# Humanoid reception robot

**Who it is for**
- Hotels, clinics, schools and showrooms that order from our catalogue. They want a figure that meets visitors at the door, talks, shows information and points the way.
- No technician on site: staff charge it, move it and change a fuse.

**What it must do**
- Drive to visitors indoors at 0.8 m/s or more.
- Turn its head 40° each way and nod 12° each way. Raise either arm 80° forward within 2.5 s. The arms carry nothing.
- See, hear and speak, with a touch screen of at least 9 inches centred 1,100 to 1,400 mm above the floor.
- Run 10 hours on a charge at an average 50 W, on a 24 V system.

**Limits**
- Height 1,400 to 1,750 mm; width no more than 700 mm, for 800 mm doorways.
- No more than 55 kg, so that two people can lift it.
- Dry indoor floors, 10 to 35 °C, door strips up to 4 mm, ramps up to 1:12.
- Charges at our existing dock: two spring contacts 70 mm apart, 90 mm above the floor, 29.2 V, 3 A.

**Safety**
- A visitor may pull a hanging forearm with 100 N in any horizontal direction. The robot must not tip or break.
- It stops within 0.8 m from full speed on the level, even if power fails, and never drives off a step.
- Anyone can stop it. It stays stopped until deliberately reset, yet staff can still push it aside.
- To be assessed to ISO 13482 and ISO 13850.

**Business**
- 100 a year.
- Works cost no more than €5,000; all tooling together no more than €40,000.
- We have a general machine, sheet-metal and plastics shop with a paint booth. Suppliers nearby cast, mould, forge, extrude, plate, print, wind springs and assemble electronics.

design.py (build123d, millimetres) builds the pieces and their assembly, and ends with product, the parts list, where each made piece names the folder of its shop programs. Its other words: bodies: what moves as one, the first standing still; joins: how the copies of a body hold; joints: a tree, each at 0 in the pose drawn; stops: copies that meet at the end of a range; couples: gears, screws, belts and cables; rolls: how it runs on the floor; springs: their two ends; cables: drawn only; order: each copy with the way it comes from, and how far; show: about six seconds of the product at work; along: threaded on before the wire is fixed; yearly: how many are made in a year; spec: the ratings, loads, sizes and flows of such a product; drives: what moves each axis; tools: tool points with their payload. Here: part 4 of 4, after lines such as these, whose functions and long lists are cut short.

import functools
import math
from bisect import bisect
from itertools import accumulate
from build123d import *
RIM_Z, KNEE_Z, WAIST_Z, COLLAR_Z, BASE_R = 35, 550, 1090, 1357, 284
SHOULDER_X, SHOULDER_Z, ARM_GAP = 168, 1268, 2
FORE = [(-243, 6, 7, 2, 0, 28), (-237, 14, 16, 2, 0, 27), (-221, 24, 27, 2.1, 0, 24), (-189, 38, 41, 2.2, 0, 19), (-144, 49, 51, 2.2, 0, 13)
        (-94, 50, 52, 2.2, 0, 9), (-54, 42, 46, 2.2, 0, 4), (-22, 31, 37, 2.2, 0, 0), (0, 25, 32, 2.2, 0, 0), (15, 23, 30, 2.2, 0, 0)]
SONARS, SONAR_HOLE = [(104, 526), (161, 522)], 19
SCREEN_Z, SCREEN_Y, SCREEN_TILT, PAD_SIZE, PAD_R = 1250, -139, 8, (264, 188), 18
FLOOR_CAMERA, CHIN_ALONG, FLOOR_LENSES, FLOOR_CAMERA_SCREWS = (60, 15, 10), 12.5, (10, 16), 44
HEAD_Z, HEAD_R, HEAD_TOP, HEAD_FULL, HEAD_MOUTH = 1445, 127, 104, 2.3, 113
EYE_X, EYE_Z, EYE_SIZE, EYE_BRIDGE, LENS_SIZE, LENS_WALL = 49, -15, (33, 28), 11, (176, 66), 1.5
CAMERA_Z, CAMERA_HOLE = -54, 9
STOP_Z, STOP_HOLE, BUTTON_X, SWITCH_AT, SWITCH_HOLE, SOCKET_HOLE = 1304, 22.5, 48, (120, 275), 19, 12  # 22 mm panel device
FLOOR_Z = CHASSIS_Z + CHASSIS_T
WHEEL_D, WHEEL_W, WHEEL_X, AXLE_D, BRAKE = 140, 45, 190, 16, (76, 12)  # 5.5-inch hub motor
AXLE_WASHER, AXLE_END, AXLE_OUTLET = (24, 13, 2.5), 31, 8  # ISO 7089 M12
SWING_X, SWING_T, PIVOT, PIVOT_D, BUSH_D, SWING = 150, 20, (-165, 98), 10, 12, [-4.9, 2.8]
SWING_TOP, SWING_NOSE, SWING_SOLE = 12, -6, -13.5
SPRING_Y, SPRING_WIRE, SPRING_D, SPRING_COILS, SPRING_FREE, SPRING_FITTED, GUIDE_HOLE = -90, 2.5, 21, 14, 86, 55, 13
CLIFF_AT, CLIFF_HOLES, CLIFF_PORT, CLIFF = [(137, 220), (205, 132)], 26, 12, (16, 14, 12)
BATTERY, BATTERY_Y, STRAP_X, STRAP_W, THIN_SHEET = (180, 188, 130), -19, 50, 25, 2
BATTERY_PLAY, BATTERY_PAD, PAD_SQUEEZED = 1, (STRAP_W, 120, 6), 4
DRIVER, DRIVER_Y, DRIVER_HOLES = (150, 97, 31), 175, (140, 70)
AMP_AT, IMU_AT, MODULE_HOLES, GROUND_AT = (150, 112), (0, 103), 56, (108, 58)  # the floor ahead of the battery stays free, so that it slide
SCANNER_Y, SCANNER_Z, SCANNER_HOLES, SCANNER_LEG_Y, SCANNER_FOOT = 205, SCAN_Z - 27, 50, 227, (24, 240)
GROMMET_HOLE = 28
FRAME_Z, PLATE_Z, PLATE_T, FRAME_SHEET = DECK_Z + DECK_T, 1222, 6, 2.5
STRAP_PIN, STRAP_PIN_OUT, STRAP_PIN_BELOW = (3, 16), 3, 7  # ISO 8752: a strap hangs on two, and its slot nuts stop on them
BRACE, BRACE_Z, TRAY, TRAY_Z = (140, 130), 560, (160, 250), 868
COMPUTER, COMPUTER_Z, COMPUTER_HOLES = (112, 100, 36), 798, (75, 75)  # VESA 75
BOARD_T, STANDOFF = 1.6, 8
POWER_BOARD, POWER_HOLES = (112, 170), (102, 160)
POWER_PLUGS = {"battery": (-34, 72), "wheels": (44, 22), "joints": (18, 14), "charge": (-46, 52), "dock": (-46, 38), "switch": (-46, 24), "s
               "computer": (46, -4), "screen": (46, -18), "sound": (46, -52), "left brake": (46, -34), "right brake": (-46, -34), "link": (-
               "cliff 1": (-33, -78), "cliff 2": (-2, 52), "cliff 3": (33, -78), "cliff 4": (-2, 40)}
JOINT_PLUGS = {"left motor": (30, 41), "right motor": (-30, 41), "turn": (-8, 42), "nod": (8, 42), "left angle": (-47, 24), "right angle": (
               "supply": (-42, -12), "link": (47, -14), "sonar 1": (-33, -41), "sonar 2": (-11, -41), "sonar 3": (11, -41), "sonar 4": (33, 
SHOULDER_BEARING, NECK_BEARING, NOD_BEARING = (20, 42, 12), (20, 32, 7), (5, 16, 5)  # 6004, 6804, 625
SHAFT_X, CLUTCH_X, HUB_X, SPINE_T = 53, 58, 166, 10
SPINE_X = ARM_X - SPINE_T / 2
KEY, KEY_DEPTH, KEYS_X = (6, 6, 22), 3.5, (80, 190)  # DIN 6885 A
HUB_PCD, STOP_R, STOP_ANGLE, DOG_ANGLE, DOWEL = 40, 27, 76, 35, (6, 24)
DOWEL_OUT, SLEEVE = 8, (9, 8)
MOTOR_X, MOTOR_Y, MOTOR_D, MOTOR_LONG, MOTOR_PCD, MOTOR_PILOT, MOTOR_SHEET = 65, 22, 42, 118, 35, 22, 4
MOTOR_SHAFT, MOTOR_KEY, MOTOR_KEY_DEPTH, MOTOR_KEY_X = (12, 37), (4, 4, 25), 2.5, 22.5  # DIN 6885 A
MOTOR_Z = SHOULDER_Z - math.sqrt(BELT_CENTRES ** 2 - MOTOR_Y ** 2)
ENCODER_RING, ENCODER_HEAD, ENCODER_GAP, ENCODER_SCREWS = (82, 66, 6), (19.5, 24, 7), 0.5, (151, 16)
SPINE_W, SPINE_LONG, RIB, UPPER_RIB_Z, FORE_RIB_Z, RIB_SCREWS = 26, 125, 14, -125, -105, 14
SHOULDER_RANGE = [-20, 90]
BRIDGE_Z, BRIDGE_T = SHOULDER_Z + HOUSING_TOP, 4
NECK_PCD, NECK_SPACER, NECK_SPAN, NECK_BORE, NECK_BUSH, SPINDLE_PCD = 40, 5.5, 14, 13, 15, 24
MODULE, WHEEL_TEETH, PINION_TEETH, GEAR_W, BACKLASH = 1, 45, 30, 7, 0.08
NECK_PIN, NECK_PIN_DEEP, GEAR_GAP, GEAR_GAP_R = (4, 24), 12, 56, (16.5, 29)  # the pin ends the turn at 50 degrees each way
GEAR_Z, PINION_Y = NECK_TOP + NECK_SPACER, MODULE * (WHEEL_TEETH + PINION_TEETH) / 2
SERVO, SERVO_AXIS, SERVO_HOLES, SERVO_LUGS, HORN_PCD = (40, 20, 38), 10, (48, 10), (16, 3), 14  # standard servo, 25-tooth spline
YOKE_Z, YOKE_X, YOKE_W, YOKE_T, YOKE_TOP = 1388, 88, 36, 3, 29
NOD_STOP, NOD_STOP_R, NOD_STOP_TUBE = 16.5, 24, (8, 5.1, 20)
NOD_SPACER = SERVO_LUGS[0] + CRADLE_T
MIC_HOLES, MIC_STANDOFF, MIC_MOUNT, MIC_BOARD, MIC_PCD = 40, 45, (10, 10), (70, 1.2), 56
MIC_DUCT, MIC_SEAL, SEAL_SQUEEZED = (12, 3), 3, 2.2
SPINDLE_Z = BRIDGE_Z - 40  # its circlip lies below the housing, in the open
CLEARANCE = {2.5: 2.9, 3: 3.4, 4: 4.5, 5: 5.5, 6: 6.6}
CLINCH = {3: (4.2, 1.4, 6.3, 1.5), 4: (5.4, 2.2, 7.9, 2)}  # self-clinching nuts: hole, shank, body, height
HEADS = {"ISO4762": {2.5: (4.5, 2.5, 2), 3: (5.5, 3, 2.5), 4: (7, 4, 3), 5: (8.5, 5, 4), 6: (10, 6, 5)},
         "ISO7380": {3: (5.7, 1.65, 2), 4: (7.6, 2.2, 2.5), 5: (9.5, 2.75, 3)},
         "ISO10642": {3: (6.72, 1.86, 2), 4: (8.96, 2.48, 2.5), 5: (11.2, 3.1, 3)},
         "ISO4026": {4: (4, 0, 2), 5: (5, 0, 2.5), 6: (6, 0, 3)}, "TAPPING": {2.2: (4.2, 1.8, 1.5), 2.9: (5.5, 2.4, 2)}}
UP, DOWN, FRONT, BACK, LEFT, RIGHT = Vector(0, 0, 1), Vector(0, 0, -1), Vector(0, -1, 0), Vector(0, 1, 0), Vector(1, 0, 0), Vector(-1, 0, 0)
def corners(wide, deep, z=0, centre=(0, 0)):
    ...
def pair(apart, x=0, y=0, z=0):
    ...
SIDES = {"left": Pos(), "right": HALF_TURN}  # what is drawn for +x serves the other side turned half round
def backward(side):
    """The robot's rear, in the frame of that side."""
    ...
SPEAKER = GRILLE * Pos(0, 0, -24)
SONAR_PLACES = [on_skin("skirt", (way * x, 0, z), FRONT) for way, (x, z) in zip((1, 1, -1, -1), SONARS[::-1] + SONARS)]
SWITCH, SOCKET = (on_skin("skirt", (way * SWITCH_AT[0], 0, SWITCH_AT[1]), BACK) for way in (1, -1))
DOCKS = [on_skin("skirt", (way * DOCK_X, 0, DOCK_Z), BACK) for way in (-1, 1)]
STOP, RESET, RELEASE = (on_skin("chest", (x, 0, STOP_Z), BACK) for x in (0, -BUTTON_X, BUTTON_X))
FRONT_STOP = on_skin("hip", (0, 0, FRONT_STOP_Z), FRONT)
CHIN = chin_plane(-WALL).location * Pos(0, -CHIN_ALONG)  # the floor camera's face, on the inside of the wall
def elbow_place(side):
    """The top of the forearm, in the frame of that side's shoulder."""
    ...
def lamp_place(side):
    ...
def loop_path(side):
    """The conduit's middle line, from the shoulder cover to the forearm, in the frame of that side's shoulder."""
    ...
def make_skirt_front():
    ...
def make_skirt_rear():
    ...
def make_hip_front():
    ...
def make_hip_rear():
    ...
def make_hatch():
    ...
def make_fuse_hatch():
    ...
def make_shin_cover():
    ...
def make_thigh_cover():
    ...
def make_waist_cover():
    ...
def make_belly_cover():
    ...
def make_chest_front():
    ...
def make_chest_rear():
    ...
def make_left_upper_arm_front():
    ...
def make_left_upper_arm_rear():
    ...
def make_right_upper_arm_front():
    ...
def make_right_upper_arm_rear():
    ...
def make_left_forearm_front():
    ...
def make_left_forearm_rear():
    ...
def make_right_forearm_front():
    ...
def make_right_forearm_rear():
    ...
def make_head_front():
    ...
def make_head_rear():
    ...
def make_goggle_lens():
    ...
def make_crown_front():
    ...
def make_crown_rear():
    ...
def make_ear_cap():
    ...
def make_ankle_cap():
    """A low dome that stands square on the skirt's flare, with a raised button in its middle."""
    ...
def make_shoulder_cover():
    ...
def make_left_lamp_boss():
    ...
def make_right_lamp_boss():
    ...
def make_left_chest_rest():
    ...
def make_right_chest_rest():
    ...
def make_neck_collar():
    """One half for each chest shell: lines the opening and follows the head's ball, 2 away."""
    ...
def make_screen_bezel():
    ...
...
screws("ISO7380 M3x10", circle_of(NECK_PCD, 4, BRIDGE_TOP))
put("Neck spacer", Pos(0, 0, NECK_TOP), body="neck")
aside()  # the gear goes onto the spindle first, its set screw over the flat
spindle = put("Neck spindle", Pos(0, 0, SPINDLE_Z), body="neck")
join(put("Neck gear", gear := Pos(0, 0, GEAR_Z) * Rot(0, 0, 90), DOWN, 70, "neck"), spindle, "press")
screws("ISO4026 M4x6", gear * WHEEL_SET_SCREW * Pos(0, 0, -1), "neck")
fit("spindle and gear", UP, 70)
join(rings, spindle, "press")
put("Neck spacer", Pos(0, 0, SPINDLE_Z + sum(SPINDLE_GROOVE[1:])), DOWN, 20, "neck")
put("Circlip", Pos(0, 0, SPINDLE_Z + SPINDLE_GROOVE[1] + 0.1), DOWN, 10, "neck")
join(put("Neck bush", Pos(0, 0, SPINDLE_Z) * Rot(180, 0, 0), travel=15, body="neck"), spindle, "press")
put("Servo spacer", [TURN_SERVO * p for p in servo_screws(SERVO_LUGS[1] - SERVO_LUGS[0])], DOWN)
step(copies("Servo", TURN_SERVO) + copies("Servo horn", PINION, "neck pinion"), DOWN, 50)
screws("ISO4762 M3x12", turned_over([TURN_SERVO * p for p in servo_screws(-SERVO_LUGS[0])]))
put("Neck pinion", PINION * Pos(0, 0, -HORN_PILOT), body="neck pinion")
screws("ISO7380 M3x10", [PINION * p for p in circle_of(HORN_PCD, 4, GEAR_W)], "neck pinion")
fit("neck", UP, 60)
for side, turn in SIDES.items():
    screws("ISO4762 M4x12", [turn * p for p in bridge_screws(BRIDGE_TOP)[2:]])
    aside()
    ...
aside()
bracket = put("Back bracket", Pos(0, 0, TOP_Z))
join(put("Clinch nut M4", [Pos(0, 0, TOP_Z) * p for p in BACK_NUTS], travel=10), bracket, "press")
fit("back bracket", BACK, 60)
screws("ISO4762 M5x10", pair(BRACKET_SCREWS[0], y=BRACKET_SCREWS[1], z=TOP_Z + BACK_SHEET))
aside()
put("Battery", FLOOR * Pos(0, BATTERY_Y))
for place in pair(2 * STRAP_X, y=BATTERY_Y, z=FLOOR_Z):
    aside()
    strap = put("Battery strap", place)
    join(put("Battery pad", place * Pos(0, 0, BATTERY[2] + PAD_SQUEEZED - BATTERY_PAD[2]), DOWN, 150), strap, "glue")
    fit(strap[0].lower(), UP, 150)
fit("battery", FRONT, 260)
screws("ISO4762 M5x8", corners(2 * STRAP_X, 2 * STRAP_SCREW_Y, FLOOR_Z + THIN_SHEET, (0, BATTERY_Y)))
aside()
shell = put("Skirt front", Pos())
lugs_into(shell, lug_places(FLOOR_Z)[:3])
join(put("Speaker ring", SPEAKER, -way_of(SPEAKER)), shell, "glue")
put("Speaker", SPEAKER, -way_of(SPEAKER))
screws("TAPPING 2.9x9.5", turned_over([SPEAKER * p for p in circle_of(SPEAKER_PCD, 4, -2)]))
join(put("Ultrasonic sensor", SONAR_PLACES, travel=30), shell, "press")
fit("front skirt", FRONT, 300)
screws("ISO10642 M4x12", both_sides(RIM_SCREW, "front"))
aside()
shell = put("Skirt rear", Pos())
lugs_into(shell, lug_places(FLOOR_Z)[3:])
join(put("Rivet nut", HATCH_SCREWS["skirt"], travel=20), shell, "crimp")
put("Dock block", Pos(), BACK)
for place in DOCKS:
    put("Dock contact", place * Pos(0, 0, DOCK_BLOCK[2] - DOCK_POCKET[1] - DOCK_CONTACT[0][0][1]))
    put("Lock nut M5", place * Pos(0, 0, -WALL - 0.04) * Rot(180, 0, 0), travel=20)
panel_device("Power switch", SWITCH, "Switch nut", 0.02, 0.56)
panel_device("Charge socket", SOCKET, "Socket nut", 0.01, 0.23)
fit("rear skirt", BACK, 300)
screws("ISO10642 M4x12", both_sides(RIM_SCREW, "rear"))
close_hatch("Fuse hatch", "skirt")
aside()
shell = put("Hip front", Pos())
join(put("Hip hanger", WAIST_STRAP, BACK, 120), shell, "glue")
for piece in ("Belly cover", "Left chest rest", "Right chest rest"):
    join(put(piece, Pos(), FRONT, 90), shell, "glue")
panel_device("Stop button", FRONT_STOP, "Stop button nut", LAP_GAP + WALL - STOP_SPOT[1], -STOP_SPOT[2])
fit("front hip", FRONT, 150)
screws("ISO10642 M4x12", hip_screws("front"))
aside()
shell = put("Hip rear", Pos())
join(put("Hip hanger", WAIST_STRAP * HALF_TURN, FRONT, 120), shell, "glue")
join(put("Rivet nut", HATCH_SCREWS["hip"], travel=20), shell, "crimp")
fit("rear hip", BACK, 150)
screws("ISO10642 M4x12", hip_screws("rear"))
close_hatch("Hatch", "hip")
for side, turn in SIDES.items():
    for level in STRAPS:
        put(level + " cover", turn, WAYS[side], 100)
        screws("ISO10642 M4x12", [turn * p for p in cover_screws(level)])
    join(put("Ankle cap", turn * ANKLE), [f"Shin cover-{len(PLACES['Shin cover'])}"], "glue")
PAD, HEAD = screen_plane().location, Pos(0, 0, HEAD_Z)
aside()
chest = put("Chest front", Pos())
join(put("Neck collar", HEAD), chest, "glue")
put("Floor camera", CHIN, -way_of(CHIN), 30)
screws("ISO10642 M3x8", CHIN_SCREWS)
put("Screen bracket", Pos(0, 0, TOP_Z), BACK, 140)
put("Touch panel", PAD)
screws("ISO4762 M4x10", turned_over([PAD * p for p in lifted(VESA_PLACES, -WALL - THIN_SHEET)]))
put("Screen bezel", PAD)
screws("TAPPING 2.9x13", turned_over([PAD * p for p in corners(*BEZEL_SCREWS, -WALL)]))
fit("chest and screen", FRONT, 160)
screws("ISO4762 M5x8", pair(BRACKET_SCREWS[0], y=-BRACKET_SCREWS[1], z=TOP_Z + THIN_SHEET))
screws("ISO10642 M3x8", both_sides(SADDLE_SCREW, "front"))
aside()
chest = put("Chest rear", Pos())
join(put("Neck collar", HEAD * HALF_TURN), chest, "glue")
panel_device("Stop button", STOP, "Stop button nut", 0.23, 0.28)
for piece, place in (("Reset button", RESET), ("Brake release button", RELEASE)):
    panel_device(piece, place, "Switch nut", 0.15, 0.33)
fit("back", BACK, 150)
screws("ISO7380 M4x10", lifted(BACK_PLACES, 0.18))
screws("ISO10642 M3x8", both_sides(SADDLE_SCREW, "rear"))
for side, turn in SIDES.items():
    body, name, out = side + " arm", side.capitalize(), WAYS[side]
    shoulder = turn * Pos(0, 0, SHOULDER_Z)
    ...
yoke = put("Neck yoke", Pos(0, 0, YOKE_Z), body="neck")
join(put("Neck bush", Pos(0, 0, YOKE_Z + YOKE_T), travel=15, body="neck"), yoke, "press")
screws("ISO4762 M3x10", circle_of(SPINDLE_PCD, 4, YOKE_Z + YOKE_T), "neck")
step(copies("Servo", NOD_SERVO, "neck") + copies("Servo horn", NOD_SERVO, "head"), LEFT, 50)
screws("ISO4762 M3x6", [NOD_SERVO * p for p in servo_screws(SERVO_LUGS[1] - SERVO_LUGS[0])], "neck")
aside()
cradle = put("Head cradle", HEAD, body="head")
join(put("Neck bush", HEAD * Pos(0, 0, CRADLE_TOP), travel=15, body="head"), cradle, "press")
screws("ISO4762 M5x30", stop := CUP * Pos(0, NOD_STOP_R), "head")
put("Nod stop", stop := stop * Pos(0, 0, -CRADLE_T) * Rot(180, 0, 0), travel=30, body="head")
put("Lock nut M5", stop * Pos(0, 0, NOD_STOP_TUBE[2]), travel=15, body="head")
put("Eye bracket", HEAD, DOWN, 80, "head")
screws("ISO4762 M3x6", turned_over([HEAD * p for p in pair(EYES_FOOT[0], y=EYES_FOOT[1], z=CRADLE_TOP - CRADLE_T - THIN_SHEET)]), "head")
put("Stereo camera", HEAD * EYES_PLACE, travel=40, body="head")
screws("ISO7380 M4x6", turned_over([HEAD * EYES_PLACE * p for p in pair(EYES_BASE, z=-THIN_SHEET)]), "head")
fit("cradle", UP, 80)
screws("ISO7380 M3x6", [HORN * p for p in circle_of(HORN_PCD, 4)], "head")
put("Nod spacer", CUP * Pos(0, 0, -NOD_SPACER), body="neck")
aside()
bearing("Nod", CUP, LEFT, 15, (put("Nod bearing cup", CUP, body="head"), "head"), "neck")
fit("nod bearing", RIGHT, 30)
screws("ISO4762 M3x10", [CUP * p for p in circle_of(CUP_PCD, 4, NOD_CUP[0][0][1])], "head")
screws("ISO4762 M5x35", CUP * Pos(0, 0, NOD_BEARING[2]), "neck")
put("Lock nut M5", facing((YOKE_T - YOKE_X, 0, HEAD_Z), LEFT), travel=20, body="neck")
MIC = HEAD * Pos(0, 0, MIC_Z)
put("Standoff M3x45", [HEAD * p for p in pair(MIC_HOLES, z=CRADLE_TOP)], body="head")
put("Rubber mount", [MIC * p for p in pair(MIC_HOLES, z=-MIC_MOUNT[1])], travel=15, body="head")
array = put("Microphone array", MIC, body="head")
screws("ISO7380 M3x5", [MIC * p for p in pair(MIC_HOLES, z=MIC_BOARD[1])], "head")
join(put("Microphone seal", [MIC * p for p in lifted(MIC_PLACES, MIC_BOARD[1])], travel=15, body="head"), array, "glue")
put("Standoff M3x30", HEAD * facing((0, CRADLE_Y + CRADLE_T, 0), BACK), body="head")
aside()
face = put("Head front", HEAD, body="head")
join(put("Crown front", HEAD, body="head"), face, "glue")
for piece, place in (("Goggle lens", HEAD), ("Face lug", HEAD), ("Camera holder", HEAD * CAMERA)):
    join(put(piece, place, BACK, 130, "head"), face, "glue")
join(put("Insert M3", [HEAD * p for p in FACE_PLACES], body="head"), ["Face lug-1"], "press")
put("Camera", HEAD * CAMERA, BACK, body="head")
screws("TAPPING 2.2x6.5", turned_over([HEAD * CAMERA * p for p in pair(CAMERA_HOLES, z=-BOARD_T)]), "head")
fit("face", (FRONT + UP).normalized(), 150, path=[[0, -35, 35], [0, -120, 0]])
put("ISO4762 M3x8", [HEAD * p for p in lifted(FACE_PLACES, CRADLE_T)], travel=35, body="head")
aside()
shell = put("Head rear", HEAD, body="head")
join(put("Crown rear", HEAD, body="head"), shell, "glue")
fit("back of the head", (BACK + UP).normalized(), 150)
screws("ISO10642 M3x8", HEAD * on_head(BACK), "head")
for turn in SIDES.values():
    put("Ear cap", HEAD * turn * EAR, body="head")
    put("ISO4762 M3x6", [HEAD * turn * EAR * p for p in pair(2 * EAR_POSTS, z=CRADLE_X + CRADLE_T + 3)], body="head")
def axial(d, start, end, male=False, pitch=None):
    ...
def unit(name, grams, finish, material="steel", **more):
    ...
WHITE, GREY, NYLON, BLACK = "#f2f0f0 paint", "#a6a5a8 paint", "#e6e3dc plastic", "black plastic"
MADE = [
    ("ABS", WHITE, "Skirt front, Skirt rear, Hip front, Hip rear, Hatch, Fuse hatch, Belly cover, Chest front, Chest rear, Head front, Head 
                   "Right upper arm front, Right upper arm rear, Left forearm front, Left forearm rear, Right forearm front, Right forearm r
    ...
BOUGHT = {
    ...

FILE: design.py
    "Microphone seal": unit("self-adhesive closed-cell EPDM foam ring 3 x 12 x 3", 0.1, "black rubber", "foam"),
    "Rubber mount": unit("rubber mount 10 x 10, 40 Shore A, with steel M3 stud and M3 insert", 2, "black rubber", "rubber", threads=axial(3, 0, -6, True) + axial(3, MIC_MOUNT[1], MIC_MOUNT[1] - 4.5)),
    "Forearm lamp": unit("indicator lamp 8 mm 12 V LED, with 600 mm lead and 1.25 mm plug", 3, "#282060 plastic", "PC"),
    "Left arm loop": unit("flexible conduit 12 mm, cut for the left arm", 20, "black rubber", "TPE"),
    "Right arm loop": unit("flexible conduit 12 mm, cut for the right arm", 20, "black rubber", "TPE"),
    "Cable bush": unit("cable bush 28 mm", 2, BLACK, "TPE"),
    "Neck bush": unit("cable bush 15 mm", 0.5, BLACK, "TPE"),
    "Pivot bush": unit("flanged plain bush 10 x 12 x 9", 1, "dark grey plastic", "acetal (POM)"),
    "Stop sleeve": unit("rubber sleeve 5.5 x 9 x 8", 0.4, "black rubber", "rubber"),
    "Slot nut": unit("T-slot nut M5 for slot 6, with sprung ball", 4, "zinc steel", threads=axial(5, -0.6, -5.8)),
    "Rivet nut": unit("rivet nut M4, small head", 1, "zinc steel", threads=axial(4, 0, -10)),
    **{f"Clinch nut M{d}": unit(f"self-clinching nut M{d}, shank {shank}", 0.03 * d ** 2, "zinc steel", threads=axial(d, high, -shank)) for d, (_, shank, _, high) in CLINCH.items()},
    "Dowel": unit("hardened dowel pin ISO 8734 6 x 24", 5.3, "steel"),
    "Neck stop pin": unit("hardened dowel pin ISO 8734 4 x 24", 2.3, "steel"),
    "Strap pin": unit("slotted spring pin ISO 8752 3 x 16", 0.6, "blackened steel", "spring steel"),
    "Battery pad": unit("self-adhesive EPDM foam strip 25 x 120 x 6", 3, "black rubber", "foam"),
    "Ground lug": unit("ring terminal M4", 0.6, "nickel", "copper"),
    "Key": unit("parallel key DIN 6885 A 6 x 6 x 22", 6, "steel"),
    "Motor key": unit("parallel key DIN 6885 A 4 x 4 x 25", 3, "steel"),
    "Circlip": unit("circlip DIN 471 20 x 1.2", 1.3, "blackened steel", "spring steel", flexible=True),
    "Servo spacer": unit("spacer tube 3.2 x 6 x 6", 0.4, "aluminium", "aluminium"),
    "Nod spacer": unit("spacer tube 5.1 x 8 x 19", 4, "zinc steel"),
    "Nod stop": unit("spacer tube 5.1 x 8 x 20", 4, "zinc steel"),
    **{f"Standoff M3x{long}": unit(f"hexagon standoff M3 x {long}, male and female", 0.2 * long, "brass", "brass", threads=axial(3, 0, -6, True) + axial(3, long, long - 6.5)) for long in (8, 30, 45)},
    **{f"{kind} bearing {ring_} ring": {"bought": f"BEARING {number}"} for kind, number in (("Shoulder", 6004), ("Neck", 6804), ("Nod", 625)) for ring_ in ("outer", "inner")},
    "Axle washer": {"bought": "ISO7089 M12"},
    "Washer M6": {"bought": "ISO7089 M6"},
    "Axle nut": {"bought": "ISO4035 M12"},
    "Lock nut M5": {"bought": "ISO7040 M5"},
    "Pin clip": {"bought": "DIN6799 8"},
    "Insert M3": {"bought": "INSERT M3x5"},
    "Insert M4": {"bought": "INSERT M4x8"},
    **{name: {"bought": name} for name in PLACES if name.split()[0] in HEADS},
}


def each(name, piece):
    return [place * piece for place in PLACES[name]]


if __name__ == "__main__":
    assembly = Compound(children=[
        *each("Chassis plate", make_chassis_plate()),  # Chassis plate
        *each("Caster plate", make_caster_plate()),  # Caster plate
        *each("Caster fork", make_caster_fork()),  # Caster fork
        *each("Caster wheel", make_caster_wheel()),  # Caster wheel
        *each("Ball caster post", make_ball_caster_post()),  # Ball caster post
        *each("Ball caster cup", make_ball_caster_cup()),  # Ball caster cup
        *each("Ball caster ball", make_ball_caster_ball()),  # Ball caster ball
        *each("Cliff sensor", make_cliff_sensor()),  # Cliff sensor
        *each("Rim block", make_rim_block()),  # Rim block
        *each("Insert M4", rounds((5, -8, 0), bore=4)),  # Insert M4
        *each("Scanner bracket", make_scanner_bracket()),  # Scanner bracket
        *each("Laser scanner", make_laser_scanner()),  # Laser scanner
        *each("Cable bush", rounds((GROMMET_HOLE + 4, 0, 1.5), (GROMMET_HOLE, -9, 0), bore=GROMMET_HOLE - 4)),  # Cable bush
        *each("Pivot clevis", make_pivot_clevis()),  # Pivot clevis
        *each("Swing arm", make_swing_arm()),  # Swing arm
        *each("Pivot bush", rounds((18, 0, 1), (BUSH_D, -8, 0), bore=PIVOT_D + 0.04)),  # Pivot bush
        *each("Hub motor axle", make_hub_motor_axle()),  # Hub motor axle
        *each("Hub motor wheel", make_hub_motor_wheel()),  # Hub motor wheel
        *each("Axle washer", tube(*AXLE_WASHER)),  # Axle washer
        *each("Axle nut", nut(12, 18, 6)),  # Axle nut
        *each("Pivot pin", make_pivot_pin()),  # Pivot pin
        *each("Pin clip", clip(8, 16, 1, 6.5)),  # Pin clip
        *each("Wheel spring", make_wheel_spring()),  # Wheel spring
        *each("Spring guide", make_spring_guide()),  # Spring guide
        *each("Battery angle", make_battery_angle()),  # Battery angle
        *each("Ground lug", make_ground_lug()),  # Ground lug
        *each("Wheel driver", cased((DRIVER[0] - 22, *DRIVER[1:]), 2, (*DRIVER[:2], 3), corners(*DRIVER_HOLES), CLEARANCE[4])),  # Wheel driver
        *each("Amplifier", cased((46, 60, 22), 2, (MODULE_HOLES + 9, 30, 2), pair(MODULE_HOLES))),  # Amplifier
        *each("Inertial sensor", cased((46, 36, 15), 2, (MODULE_HOLES + 9, 20, 2), pair(MODULE_HOLES))),  # Inertial sensor
        *each("Deck post", make_deck_post()),  # Deck post
        *each("Deck", make_deck()),  # Deck
        *each("Standoff M3x8", standoff(STANDOFF)),  # Standoff M3x8
        *each("Power board", make_power_board()),  # Power board
        *each("Frame post", make_frame_post()),  # Frame post
        *each("Strap pin", turned_piece(([STRAP_PIN], [(STRAP_PIN[0] - 1.2, STRAP_PIN[1])]), edge=0.2)),  # Strap pin
        *each("Slot nut", make_slot_nut()),  # Slot nut
        *each("Side brace", make_side_brace()),  # Side brace
        *each("Shin strap", make_shin_strap()),  # Shin strap
        *each("Clinch nut M4", clinch_nut(4)),  # Clinch nut M4
        *each("Thigh strap", make_thigh_strap()),  # Thigh strap
        *each("Waist strap", make_waist_strap()),  # Waist strap
        *each("Board tray", make_board_tray()),  # Board tray
        *each("Clinch nut M3", clinch_nut(3)),  # Clinch nut M3
        *each("Motion computer", make_computer()),  # Motion computer
        *each("Joint board", make_joint_board()),  # Joint board
        *each("Shoulder plate", make_shoulder_plate()),  # Shoulder plate
        *each("Motor hanger", make_motor_hanger()),  # Motor hanger
        *each("Washer M6", tube(12, 6.4, 1.6)),  # Washer M6
        *each("Motor key", parallel_key(MOTOR_KEY)),  # Motor key
        *each("Motor bracket", make_motor_bracket()),  # Motor bracket
        *each("Shoulder gearmotor", make_gearmotor()),  # Shoulder gearmotor
        *each("Gearmotor shaft", make_gearmotor_shaft()),  # Gearmotor shaft
        *each("Lock nut M5", nut(5, 8, 4.4, 1.5)),  # Lock nut M5
        *each("Shoulder housing", make_shoulder_housing()),  # Shoulder housing
        *each("Dowel", turned_piece(([DOWEL], []))),  # Dowel
        *each("Stop sleeve", tube(SLEEVE[0], DOWEL[0], SLEEVE[1])),  # Stop sleeve
        *each("Shoulder bearing outer ring", bearing_ring(SHOULDER_BEARING, "outer")),  # Shoulder bearing outer ring
        *each("Shoulder bearing inner ring", bearing_ring(SHOULDER_BEARING, "inner")),  # Shoulder bearing inner ring
        *each("Shoulder spacer", make_shoulder_spacer()),  # Shoulder spacer
        *each("Bearing retainer", make_bearing_retainer()),  # Bearing retainer
        *each("Shoulder shaft", make_shoulder_shaft()),  # Shoulder shaft
        *each("Key", parallel_key(KEY)),  # Key
        *each("Clutch hub", make_clutch_hub()),  # Clutch hub
        *each("Clutch pulley", pulley(30)),  # Clutch pulley
        *each("Circlip", make_circlip()),  # Circlip
        *each("Arm hub", make_arm_hub()),  # Arm hub
        *each("Belt", make_belt()),  # Belt
        *each("Motor pulley", make_motor_pulley()),  # Motor pulley
        *each("Encoder ring", tube(ENCODER_RING[0], ENCODER_RING[1] + 0.04, ENCODER_RING[2])),  # Encoder ring
        *each("Encoder head", make_encoder_head()),  # Encoder head
        *each("Neck housing", make_neck_housing()),  # Neck housing
        *each("Neck stop pin", turned_piece(([NECK_PIN], []))),  # Neck stop pin
        *each("Neck bearing outer ring", bearing_ring(NECK_BEARING, "outer")),  # Neck bearing outer ring
        *each("Neck bearing inner ring", bearing_ring(NECK_BEARING, "inner")),  # Neck bearing inner ring
        *each("Neck spacer", make_neck_spacer()),  # Neck spacer
        *each("Neck sleeve", make_neck_sleeve()),  # Neck sleeve
        *each("Neck bridge", make_neck_bridge()),  # Neck bridge
        *each("Neck gear", make_neck_gear()),  # Neck gear
        *each("Neck spindle", make_neck_spindle()),  # Neck spindle
        *each("Neck bush", rounds((NECK_BUSH + 3, 0, 1), (NECK_BUSH, -8, 0), bore=NECK_BORE)),  # Neck bush
        *each("Servo spacer", tube(6, 3.2, 6)),  # Servo spacer
        *each("Servo", make_servo()),  # Servo
        *each("Servo horn", make_servo_horn()),  # Servo horn
        *each("Neck pinion", make_neck_pinion()),  # Neck pinion
        *each("Chest saddle", make_chest_saddle()),  # Chest saddle
        *each("Back bracket", make_back_bracket()),  # Back bracket
        *each("Battery", make_battery()),  # Battery
        *each("Battery strap", make_battery_strap()),  # Battery strap
        *each("Battery pad", cased(BATTERY_PAD, 1)),  # Battery pad
        *each("Skirt front", make_skirt_front()),  # Skirt front
        *each("Skirt lug", make_skirt_lug()),  # Skirt lug
        *each("Speaker ring", make_speaker_ring()),  # Speaker ring
        *each("Speaker", make_speaker()),  # Speaker
        *each("Ultrasonic sensor", rounds((23, 0.1, 2), (SONAR_HOLE, -20, 0.1))),  # Ultrasonic sensor
        *each("Skirt rear", make_skirt_rear()),  # Skirt rear
        *each("Dock block", make_dock_block()),  # Dock block
        *each("Dock contact", make_dock_contact()),  # Dock contact
        *each("Fuse hatch", make_fuse_hatch()),  # Fuse hatch
        *each("Power switch", make_push_button()),  # Power switch
        *each("Reset button", make_push_button()),  # Reset button
        *each("Brake release button", make_push_button()),  # Brake release button
        *each("Switch nut", nut(SWITCH_HOLE, 22, 3)),  # Switch nut
        *each("Charge socket", rounds((15, 0, 2), (SOCKET_HOLE, -20, 0))),  # Charge socket
        *each("Socket nut", nut(SOCKET_HOLE, 14, 3)),  # Socket nut
        *each("Hip front", make_hip_front()),  # Hip front
        *each("Hip hanger", make_hip_hanger()),  # Hip hanger
        *each("Belly cover", make_belly_cover()),  # Belly cover
        *each("Left chest rest", make_left_chest_rest()),  # Left chest rest
        *each("Right chest rest", make_right_chest_rest()),  # Right chest rest
        *each("Hip rear", make_hip_rear()),  # Hip rear
        *each("Rivet nut", rounds((7, 0.02, 0.12), (6, -10, 0.02), bore=4)),  # Rivet nut
        *each("Hatch", make_hatch()),  # Hatch
        *each("Shin cover", make_shin_cover()),  # Shin cover
        *each("Thigh cover", make_thigh_cover()),  # Thigh cover
        *each("Waist cover", make_waist_cover()),  # Waist cover
        *each("Ankle cap", make_ankle_cap()),  # Ankle cap
        *each("Chest front", make_chest_front()),  # Chest front
        *each("Neck collar", make_neck_collar()),  # Neck collar
        *each("Floor camera", make_floor_camera()),  # Floor camera
        *each("Screen bracket", make_screen_bracket()),  # Screen bracket
        *each("Touch panel", make_touch_panel()),  # Touch panel
        *each("Screen bezel", make_screen_bezel()),  # Screen bezel
        *each("Chest rear", make_chest_rear()),  # Chest rear
        *each("Stop button", make_stop_button()),  # Stop button
        *each("Stop button nut", tube(28, 22, 5)),  # Stop button nut
        *each("Arm spine", make_arm_spine()),  # Arm spine
        *each("Elbow", make_elbow()),  # Elbow
        *each("Insert M3", rounds((4, -5, 0), bore=3)),  # Insert M3
        *each("Upper arm rib", make_upper_arm_rib()),  # Upper arm rib
        *each("Forearm rib", make_forearm_rib()),  # Forearm rib
        *each("Left upper arm front", make_left_upper_arm_front()),  # Left upper arm front
        *each("Left upper arm rear", make_left_upper_arm_rear()),  # Left upper arm rear
        *each("Left forearm front", make_left_forearm_front()),  # Left forearm front
        *each("Left forearm rear", make_left_forearm_rear()),  # Left forearm rear
        *each("Left lamp boss", make_left_lamp_boss()),  # Left lamp boss
        *each("Forearm lamp", rounds((10, 0, 1.5), (8, -12, 0))),  # Forearm lamp
        *each("Shoulder cover", make_shoulder_cover()),  # Shoulder cover
        *each("Left arm loop", arm_loop("left")),  # Left arm loop
        *each("Right upper arm front", make_right_upper_arm_front()),  # Right upper arm front
        *each("Right upper arm rear", make_right_upper_arm_rear()),  # Right upper arm rear
        *each("Right forearm front", make_right_forearm_front()),  # Right forearm front
        *each("Right forearm rear", make_right_forearm_rear()),  # Right forearm rear
        *each("Right lamp boss", make_right_lamp_boss()),  # Right lamp boss
        *each("Right arm loop", arm_loop("right")),  # Right arm loop
        *each("Neck yoke", make_neck_yoke()),  # Neck yoke
        *each("Head cradle", make_head_cradle()),  # Head cradle
        *each("Nod stop", tube(*NOD_STOP_TUBE)),  # Nod stop
        *each("Eye bracket", make_eye_bracket()),  # Eye bracket
        *each("Stereo camera", make_stereo_camera()),  # Stereo camera
        *each("Nod spacer", tube(8, 5.1, NOD_SPACER)),  # Nod spacer
        *each("Nod bearing cup", make_nod_bearing_cup()),  # Nod bearing cup
        *each("Nod bearing outer ring", bearing_ring(NOD_BEARING, "outer")),  # Nod bearing outer ring
        *each("Nod bearing inner ring", bearing_ring(NOD_BEARING, "inner")),  # Nod bearing inner ring
        *each("Standoff M3x45", standoff(MIC_STANDOFF)),  # Standoff M3x45
        *each("Rubber mount", make_rubber_mount()),  # Rubber mount
        *each("Microphone array", make_microphone_array()),  # Microphone array
        *each("Microphone seal", tube(*MIC_DUCT, MIC_SEAL)),  # Microphone seal
        *each("Standoff M3x30", standoff(30)),  # Standoff M3x30
        *each("Head front", make_head_front()),  # Head front
        *each("Crown front", make_crown_front()),  # Crown front
        *each("Goggle lens", make_goggle_lens()),  # Goggle lens
        *each("Face lug", make_face_lug()),  # Face lug
        *each("Camera holder", make_camera_holder()),  # Camera holder
        *each("Camera", make_camera()),  # Camera
        *each("Head rear", make_head_rear()),  # Head rear
        *each("Crown rear", make_crown_rear()),  # Crown rear
        *each("Ear cap", make_ear_cap()),  # Ear cap

        *each("ISO10642 M3x8", screw("ISO10642 M3x8")),  # ISO10642 M3x8
        *each("ISO10642 M4x12", screw("ISO10642 M4x12")),  # ISO10642 M4x12
        *each("ISO10642 M5x16", screw("ISO10642 M5x16")),  # ISO10642 M5x16
        *each("ISO4026 M4x6", screw("ISO4026 M4x6")),  # ISO4026 M4x6
        *each("ISO4026 M5x12", screw("ISO4026 M5x12")),  # ISO4026 M5x12
        *each("ISO4026 M6x12", screw("ISO4026 M6x12")),  # ISO4026 M6x12
        *each("ISO4762 M3x10", screw("ISO4762 M3x10")),  # ISO4762 M3x10
        *each("ISO4762 M3x12", screw("ISO4762 M3x12")),  # ISO4762 M3x12
        *each("ISO4762 M3x6", screw("ISO4762 M3x6")),  # ISO4762 M3x6
        *each("ISO4762 M3x8", screw("ISO4762 M3x8")),  # ISO4762 M3x8
        *each("ISO4762 M4x10", screw("ISO4762 M4x10")),  # ISO4762 M4x10
        *each("ISO4762 M4x12", screw("ISO4762 M4x12")),  # ISO4762 M4x12
        *each("ISO4762 M4x14", screw("ISO4762 M4x14")),  # ISO4762 M4x14
        *each("ISO4762 M4x20", screw("ISO4762 M4x20")),  # ISO4762 M4x20
        *each("ISO4762 M4x8", screw("ISO4762 M4x8")),  # ISO4762 M4x8
        *each("ISO4762 M5x10", screw("ISO4762 M5x10")),  # ISO4762 M5x10
        *each("ISO4762 M5x12", screw("ISO4762 M5x12")),  # ISO4762 M5x12
        *each("ISO4762 M5x16", screw("ISO4762 M5x16")),  # ISO4762 M5x16
        *each("ISO4762 M5x20", screw("ISO4762 M5x20")),  # ISO4762 M5x20
        *each("ISO4762 M5x30", screw("ISO4762 M5x30")),  # ISO4762 M5x30
        *each("ISO4762 M5x35", screw("ISO4762 M5x35")),  # ISO4762 M5x35
        *each("ISO4762 M5x8", screw("ISO4762 M5x8")),  # ISO4762 M5x8
        *each("ISO4762 M6x100", screw("ISO4762 M6x100")),  # ISO4762 M6x100
        *each("ISO4762 M6x12", screw("ISO4762 M6x12")),  # ISO4762 M6x12
        *each("ISO4762 M6x16", screw("ISO4762 M6x16")),  # ISO4762 M6x16
        *each("ISO4762 M6x20", screw("ISO4762 M6x20")),  # ISO4762 M6x20
        *each("ISO7380 M3x10", screw("ISO7380 M3x10")),  # ISO7380 M3x10
        *each("ISO7380 M3x5", screw("ISO7380 M3x5")),  # ISO7380 M3x5
        *each("ISO7380 M3x6", screw("ISO7380 M3x6")),  # ISO7380 M3x6
        *each("ISO7380 M4x10", screw("ISO7380 M4x10")),  # ISO7380 M4x10
        *each("ISO7380 M4x6", screw("ISO7380 M4x6")),  # ISO7380 M4x6
        *each("TAPPING 2.2x6.5", screw("TAPPING 2.2x6.5")),  # TAPPING 2.2x6.5
        *each("TAPPING 2.9x13", screw("TAPPING 2.9x13")),  # TAPPING 2.9x13
        *each("TAPPING 2.9x9.5", screw("TAPPING 2.9x9.5")),  # TAPPING 2.9x9.5
    ])


# ---------------------------------------------------------------- motion

def hinge(name, on, moves, at, axis, **more):
    return {"name": name, "type": "hinge", "on": on, "moves": moves, "at": list(at), "axis": list(axis), **more}


# The ranges of the driven axes are the controller's. Pins stop the shoulders and the neck 5 degrees further on, and the nod 1.5.
JOINTS = [hinge("neck turn", "base", "neck", (0, 0, BRIDGE_Z), UP, range=[-45, 45]),
          hinge("neck pinion", "base", "neck pinion", PINION.position, UP),
          hinge("head nod", "neck", "head", (0, 0, HEAD_Z), LEFT, range=[-15, 15])]
COUPLES = [{"follows": "neck pinion", "drive": "neck turn", "ratio": -WHEEL_TEETH / PINION_TEETH, "between": ["Neck pinion-1", "Neck gear-1"]}]
DRIVES = [{"joint": "neck turn", "by": ["Servo-1", "Servo horn-1"], "rated": 1.5, "peak": 4, "speed": 60},
          {"joint": "head nod", "by": ["Servo-2", "Servo horn-2"], "rated": 2, "peak": 4, "speed": 45}]
STOPS, SPRINGS, TOOLS, WHEELS = [], [], [], []
# The wheels' 820 degrees a second, 1 m/s, are allowed only straight ahead, over floor that the floor camera has seen to be level and clear. It sees from the skirt's nose
# to 1,100 beyond, and the spring brakes alone need 660 with all delays. Backward, in tight turns and whenever that camera is silent the limit is 0.2 m/s:
# then the brakes need 29 of the 45 or more that the cliff sensors give, and a jolt or a rise in the wheels' current stops it too.
for k, (side, out) in enumerate(WAYS.items(), 1):
    x, seat = out.X * SWING_X, PIVOT[1] + SWING_TOP
    JOINTS += [hinge(side + " suspension", "base", side + " swing arm", (x, *PIVOT), LEFT, range=SWING),  # the wheel drops only where the floor falls away
               hinge(side + " wheel", side + " swing arm", side + " wheel", (out.X * WHEEL_X, 0, WHEEL_D / 2), LEFT),
               hinge(side + " shoulder", "base", side + " arm", (out.X * SHOULDER_X, 0, SHOULDER_Z), RIGHT, range=SHOULDER_RANGE),
               hinge(side + " motor", "base", side + " motor", (SIDES[side] * MOTOR).position, RIGHT)]
    COUPLES.append({"follows": side + " motor", "drive": side + " shoulder", "between": [f"Motor pulley-{k}", f"Clutch pulley-{k}"], "belt": f"Belt-{k}"})
    DRIVES += [{"joint": side + " wheel", "by": [f"Hub motor axle-{k}", f"Hub motor wheel-{k}"], "rated": 3, "peak": 8, "speed": 820, "brake": True},
               {"joint": side + " shoulder", "by": [f"Shoulder gearmotor-{k}", f"Gearmotor shaft-{k}"], "rated": 7, "peak": 8, "speed": 45}]
    STOPS += [{"joint": side + " suspension", "at": end, "between": [f"Swing arm-{k}", other]} for end, other in zip(SWING, ("Chassis plate-1", f"Spring guide-{k}"))]
    SPRINGS.append({"copy": f"Wheel spring-{k}", "from": [side + " swing arm", [x, SPRING_Y, seat]], "to": ["base", [x, SPRING_Y, seat + SPRING_FITTED]]})
    tip = SIDES[side] * Pos(0, 0, SHOULDER_Z) * elbow_place(side) * Pos(FORE[0][5], 0, FORE[0][0])
    TOOLS.append({"on": f"{side.capitalize()} forearm front-1", "at": list(tip.position), "payload_kg": 0})  # the arms only gesture
    WHEELS.append([side + " wheel", f"Hub motor wheel-{k}"])
for k, (name, place) in enumerate(CASTERS.items(), 1):
    JOINTS += [hinge(name + " swivel", "base", name + " fork", place.position, UP), hinge(name + " caster", name + " fork", name + " caster", (place * CASTER_AXLE).position, LEFT)]
    WHEELS.append([name + " caster", f"Caster wheel-{k}"])
for k, place in enumerate(TIP_CUPS, 1):
    JOINTS.append({"name": f"anti-tip ball {k}", "type": "ball", "on": "base", "moves": f"anti-tip ball {k}", "at": list((place * BALL).position), "axis": list(UP), "slack": True})


# ---------------------------------------------------------------- cables

def cable(d, *way, finish="black rubber"):
    """Straight runs between corners, bent at 3.5 diameters; a body's name says what carries the corners after it."""
    body, corners_ = "base", []
    for item in way:
        if isinstance(item, str):
            body = item
        else:
            corners_.append((body, item.position if isinstance(item, Location) else Vector(item)))
    runs = [(b - a).normalized() for (_, a), (_, b) in zip(corners_, corners_[1:])]
    points = [(*corners_[0], runs[0])]
    for (body, corner), before, after in zip(corners_[1:], runs, runs[1:]):
        reach = 3.5 * d * math.tan(math.radians(before.get_angle(after)) / 2)
        points += [(body, corner - before * reach, before), (body, corner + after * reach, after)] if reach > 2 else [(body, corner, (before + after).normalized())]
    points.append((*corners_[-1], runs[-1]))
    return {"d": d, "finish": finish, "through": [[body, [round(c, 2) for c in at], [round(c, 3) for c in along]] for body, at, along in points]}


def power_plug(name, z, y=0):
    """From the plug on the power board straight up to that height."""
    x, middle = POWER_PLUGS[name]
    return [(x, middle + y, FRAME_Z + STANDOFF + BOARD_T), (x, middle + y, z)]


def joint_plug(name, y):
    """From the plug on the joint board straight back to that lane."""
    at = (JOINT_PLACE * Pos(*JOINT_PLUGS[name], STANDOFF + BOARD_T)).position
    return [at, (at.X, y, at.Z)]


def port(x, z):
    """From a socket in the computer's top or bottom to that height."""
    return [(x, -44, COMPUTER_Z + math.copysign(COMPUTER[1] / 2, z - COMPUTER_Z)), (x, -44, z)]


def tail(place, depth, lead):
    return [place * Pos(0, 0, -depth), place * Pos(0, 0, -depth - lead)]


def past_motor(x, y, way):
    """Up round a shoulder motor and through the front (-1) or rear (1) bush of the shoulder plate."""
    return [(x, way * 48, 1125), (x, way * 48, MOTOR_Z + 12), (x, way * y, MOTOR_Z + 42)]


def on_deck(x, y, low=190, high=290):
    return [(x, y, high), (x, y, low)]


AMP, IMU, DRIVER_TOP = Pos(*AMP_AT, FLOOR_Z + 22), Pos(*IMU_AT, FLOOR_Z + 15), FLOOR_Z + DRIVER[2]
BOND = Pos(POWER_HOLES[0] / 2, -POWER_HOLES[1] / 2, FRAME_Z + STANDOFF + BOARD_T + 1.65)  # the screw in the power board's plated hole
SPINDLE_WAY = lambda x, y: [(x, y, SPINDLE_Z - 16), "neck", (x, y, YOKE_Z)]

# Rails. The battery gives 25.6 V through a 30 A fuse. Socket and dock charge it at 29.2 V, 3 A; each has a 33 V clamp, a bleeder, a 100 V diode and a 4 A fuse.
#   24 V switched, 5 A fuse: the power switch feeds the two 12 V converters, both boards' logic and the stop loop.
#   24 V armed, 1 A: through both stop buttons in series and a relay that holds itself; once it has dropped, only the reset button brings it back.
#     It feeds the coils of the two 30 A drive relays and of both wheel brakes, so that a stop, or a loss of power, cuts the drives and brakes the wheels.
#   24 V release, 0.5 A: from ahead of the power switch through the brake release button. While that is held, it lifts both brakes, and nothing else,
#     whether the robot is stopped or switched off. At a tenth of the charge the controller turns the 12 V converters off, which keeps enough for it.
#   24 V drives, 25 A at the peak: through both relays in series; the second is bridged by a resistor, and closes when the capacitors are charged.
#     16 A to the wheel driver, and 8.5 A through a 10 A fuse to the joint board: 2 A for each shoulder, and the servos' converters.
#     Two 30 V clamps on the joint board take what the motors give back while the relays are open.
#   12 V, 3 A: computer and screen. 12 V, 3 A: amplifier. 12 V, 5 A for each servo, made on the joint board from the drive rail.
#   5 V, 1 A, made on each board: its controller, and the cliff sensors, or the encoders and sonars.
# The power board's controller reads the switched, armed and release rails, the rail behind each relay (a welded contact), socket, dock and the eight cliff sensors.
# It drops relays and brakes at an edge, or when the computer, which watches the floor camera and the speed, has been silent for 0.1 s; it drops the relays during a release,
# and holds the brakes on while a charger is plugged in. The joint board's reads the drive rail, and takes the arms' angles anew after a stop.
# On each board, plugs that carry unlike things differ in series, pin count or gender, so that no lead fits a socket where it does harm.
# Ground: one wire from the power board to a lug on the chassis plate.
# Hub motors with their encoders: wheel driver, which takes its orders from the computer by CAN. Their brakes: power board.
# Shoulder motors: an H-bridge each, limited to 2 A, on the joint board; their encoders share the motor's cable.
# Servos, the absolute encoders on the arms' hubs, lamps and sonars: joint board. Scanner, inertial sensor, the three cameras, microphones, screen, amplifier and both boards: computer.
# Leads go up through the neck's 13 mm bore small plug first: the stereo camera's USB-C, the servo's, then the 1.25 mm plugs of camera and microphones.
# A lamp's lead parts at a 1.25 mm plug under the shoulder cover, which passes the conduit and the shaft. Sonars, speaker and front stop button part at plugs on their backs.
CABLES = [
    cable(6, *power_plug("battery", 300), (-34, 0, 300), *on_deck(-112, 0, 160, 300), (-BATTERY[0] / 2, 0, 160), finish="red rubber"),
    cable(6, *power_plug("wheels", 278), (44, 140, 278), (44, 140, DRIVER_TOP), finish="red rubber"),
    cable(4, *power_plug("charge", 284), (-50, 86, 284), (-78, 108, 258), *tail(SOCKET, 20, 16)[::-1]),
    cable(4, *power_plug("switch", 322), (30, 76, 305), (74, 102, 256), *tail(SWITCH, 26, 16)[::-1]),
    *(cable(2.5, *power_plug("dock", 312, 2 * way), (26 * way, 146, 312), (26 * way, 146, 122), (40 * way, 190, 122), (40 * way, 243, 122), *tail(dock, 15, 21)[::-1], finish=colour)
      for way, dock, colour in zip((-1, 1), DOCKS, ("red rubber", "black rubber"))),
    cable(4, *power_plug("stop", 350), (45, 58, 480), (45, 58, 1130), (52, 88, 1200), (52, 88, 1245), STOP * Pos(-30, 0, -34), STOP * Pos(-11, 0, -34)),
    cable(3, *power_plug("release", 360), (38, 58, 480), (38, 58, 1130), (60, 86, 1200), (58, 84, 1262), *tail(RELEASE, 26, 16)[::-1]),
    cable(3, STOP * Pos(11, 0, -34), *tail(RESET, 26, 16)[::-1]),
    cable(3, *power_plug("front stop", 480), (45, -60, 560), (45, -92, 640), (45, -92, 800), FRONT_STOP * Pos(30, 0, -34), FRONT_STOP * Pos(11, 0, -34)),
    cable(6, *power_plug("joints", 400), (42, 20, 480), *joint_plug("supply", 20)[::-1]),
    cable(4, *power_plug("computer", 380), *port(44, 450)[::-1]),
    cable(3, *power_plug("link", 340), *port(-42, 420)[::-1]),
    cable(4, *power_plug("screen", 330), (54, -24, 380), (54, -24, 1040), *past_motor(5, 41, -1), (5, -41, SCREEN_Z - 3), PAD * Pos(5, 0)),
    cable(3, *port(22, 1060), *past_motor(-5, 41, -1), (-5, -41, SCREEN_Z - 3), PAD * Pos(-5, 0)),
    cable(3, *port(-11, 1075), (-11, -84, 1130), *tail(CHIN * Pos(-11, -FLOOR_CAMERA[1] / 2, -FLOOR_CAMERA[2] / 2) * Rot(-90, 0, 0), 0, 20)[::-1]),
    cable(3, *power_plug("sound", 280), *on_deck(104, -6, high=280), (122, 40, 172), AMP * Pos(-6, -14, 66), AMP * Pos(-6, -14)),
    cable(3, *port(14, 400), *on_deck(111, -2, high=310), (132, 40, 180), AMP * Pos(4, -14, 76), AMP * Pos(4, -14)),
    cable(3, AMP * Pos(12, 4), AMP * Pos(12, 4, 100), (150, -120, FLOOR_Z + 122), SPEAKER * Pos(80, 0, -35), SPEAKER * Pos(32, 0, -35)),
    cable(3, *port(-28, 365), (-10, 100, 355), (0, 152, 280), (0, 152, SCANNER_Z + 10), SCANNER * Pos(0, -19.5, 10)),
    cable(3, *port(-14, 355), (-18, 100, 345), (-18, 122, 270), (-18, 122, 150), IMU * Pos(0, 0, 30), IMU),
    cable(2.5, BOND, BOND * Pos(0, 0, 22), (54, -36, 272), *on_deck(100, 2, high=272), (GROUND_AT[0], GROUND_AT[1] - 12, 125), (GROUND_AT[0], GROUND_AT[1] - 12, FLOOR_Z + 0.8), finish="green rubber"),
    cable(3, *port(0, 345), (16, 100, 340), (16, 134, 270), (16, 134, DRIVER_TOP)),
    cable(3, *joint_plug("link", -44), (-47, -44, COMPUTER_Z + COMPUTER[1] / 2)),
    cable(3, *joint_plug("turn", 5), (8, 5, 1050), *past_motor(7, 38, 1), (7, 38, GEAR_Z - 4.5 - SERVO[2])),
    cable(3, *joint_plug("nod", 5), (-8, 5, 1050), *past_motor(-1, 42, 1), (-1, 42, SPINDLE_Z - 16), *SPINDLE_WAY(0, 3.5), (3, 3, 1420), NOD_SERVO * Pos(25, 3, -4.5 - SERVO[2])),
    cable(3, *port(-22, 1060), *past_motor(-3.5, 31, -1), (-3.5, -31, SPINDLE_Z - 16), *SPINDLE_WAY(-3.5, 0), (-6, -3, 1425), "head", (-20, -25, 1460), (-10, -58, 1420), (0, -68, HEAD_Z + CAMERA_Z),
          HEAD * CAMERA * Pos(0, 0, -5)),
    cable(3, *port(11, 1060), *past_motor(0, 35, -1), (0, -35, SPINDLE_Z - 16), *SPINDLE_WAY(0, -3.5), (5, -6, 1425), "head", (20, -25, 1460), (0, -50, HEAD_Z + EYE_Z), HEAD * EYES_PLACE),
    cable(3, *port(0, 1060), *past_motor(3.5, 31, -1), (3.5, -31, SPINDLE_Z - 16), *SPINDLE_WAY(3.5, 0), (2, 0, 1405), (-22, 8, 1440), "head", (0, 0, 1470), MIC),
]
for k, place in enumerate(cliff_places(FLOOR_Z + CLIFF[2])):  # the two at a caster share a plug
    s, way, over = math.copysign(1, place.position.X), math.copysign(1, place.position.Y), 3 * (k // 4)
    CABLES.append(cable(2.5, *power_plug(f"cliff {k % 4 + 1}", 268 + over), (s * 28, way * 100, 268 + over), (s * 84, way * 122, 240 + over), (s * 110, way * 145, 205 + over), place * Pos(0, 0, 40), place))
for k, (place, y) in enumerate(zip(SONAR_PLACES, (-18, -8, -8, -18)), 1):
    lane = joint_plug(f"sonar {k}", y)
    CABLES.append(cable(3, *lane, (lane[0].X, y, BRACE_Z), (math.copysign(100, lane[0].X), y, BRACE_Z), *tail(place, 20, 16)[::-1]))
for side, out in WAYS.items():
    s, shoulder, y = out.X, SIDES[side] * Pos(0, 0, SHOULDER_Z), backward(side).Y
    fore, loop, outlet = shoulder * elbow_place(side), loop_path(side), s * (HUB_FACE - AXLE_END - AXLE_OUTLET / 2)
    angle, lamp = joint_plug(side + " angle", s * 32), joint_plug(side + " lamp", s * 38)
    CABLES += [cable(7, (s * 54, 200, DRIVER_TOP), (s * 54, 200, 145), (s * 120, 135, 145), (s * 124, 50, 135), side + " swing arm", (outlet, 0, 135), (outlet, 0, WHEEL_D / 2 + 4.5)),
               cable(3, *power_plug(side + " brake", 264), *on_deck(s * 107, 7, high=264), (outlet, -20, 150), side + " swing arm", (outlet, -20, 110), (outlet, -20, WHEEL_D / 2), (outlet, -4.5, WHEEL_D / 2)),
               cable(5, *joint_plug(side + " motor", s * MOTOR_Y), (-s * 30, s * MOTOR_Y, 1060), (-s * 46, s * MOTOR_Y, 1110), (-s * 46, s * MOTOR_Y, MOTOR_Z - 17)),
               cable(3, *angle, (s * 47, s * 32, 1070), *past_motor(s * 9.5, 34, s), (s * 9.5, s * 34, 1243), (s * 60, s * 46, 1243), (s * 110, s * 46, 1250), (s * 158, s * 46, BRIDGE_Z + 3),
                     (s * 158, s * ENCODER_HEAD[1] / 2, BRIDGE_Z + 3)),
               cable(3, *lamp, (s * 47, s * 38, 1085), *past_motor(-s * 8, 31, s), (-s * 8, s * 31, 1238), (s * 20, s * 16, 1238), (s * 36, 0, 1244), (s * 38, 0, SHOULDER_Z), side + " arm", shoulder * Pos(SPINE_X + SPINE_T + 6, 0),
                     *(shoulder * Pos(loop @ (k / 24)) for k in range(25)), fore * Pos(13, 13 * y, -36), fore * Pos(28, 10 * y, -80), *tail(fore * lamp_place(side), 0, 28)[::-1])]

GRIP = Pos(0, 0, SHOULDER_Z) * elbow_place("left") * Pos(0, 0, FORE_RIB_Z)

product = {
    "name": "Humanoid reception robot",
    "yearly": 100,
    "pieces": {**{name: {"folder": name.lower().replace(" ", "_"), "material": material, "finish": finish} for material, finish, names in MADE for name in names.split(", ")}, **BOUGHT},
    "bodies": BODIES,
    "joins": JOINS,
    "joints": JOINTS,
    "stops": STOPS,
    "couples": COUPLES,
    "springs": SPRINGS,
    "drives": DRIVES,
    "tools": TOOLS,
    "rolls": {"along": list(FRONT), "wheels": WHEELS},
    "cables": CABLES,
    "order": STEPS[0],
    "show": [{"move": {"roll": 400, "left shoulder": 20, "right shoulder": -15}, "seconds": 1.5},
             {"move": {"neck turn": 40, "left shoulder": 0, "right shoulder": 0}, "seconds": 0.8},
             {"move": {"neck turn": 0, "head nod": 14, "left shoulder": 60, "right shoulder": 60}, "seconds": 1.4},
             {"move": {"neck turn": -40, "head nod": -8, "left shoulder": 0, "right shoulder": 90}, "seconds": 1.4},
             {"move": {"roll": 0, "neck turn": 0, "head nod": 0, "right shoulder": 0}, "seconds": 2}],
    "spec": {"grams": 51000, "size": [None, 2 * BASE_R, 1550], "volts": 24, "watts": 50, "run_hours": 10,
             "loads": [{"on": "Arm spine-1", "newtons": 100, "way": list(way), "at": list(GRIP.position)} for way in (LEFT, BACK)]},
}
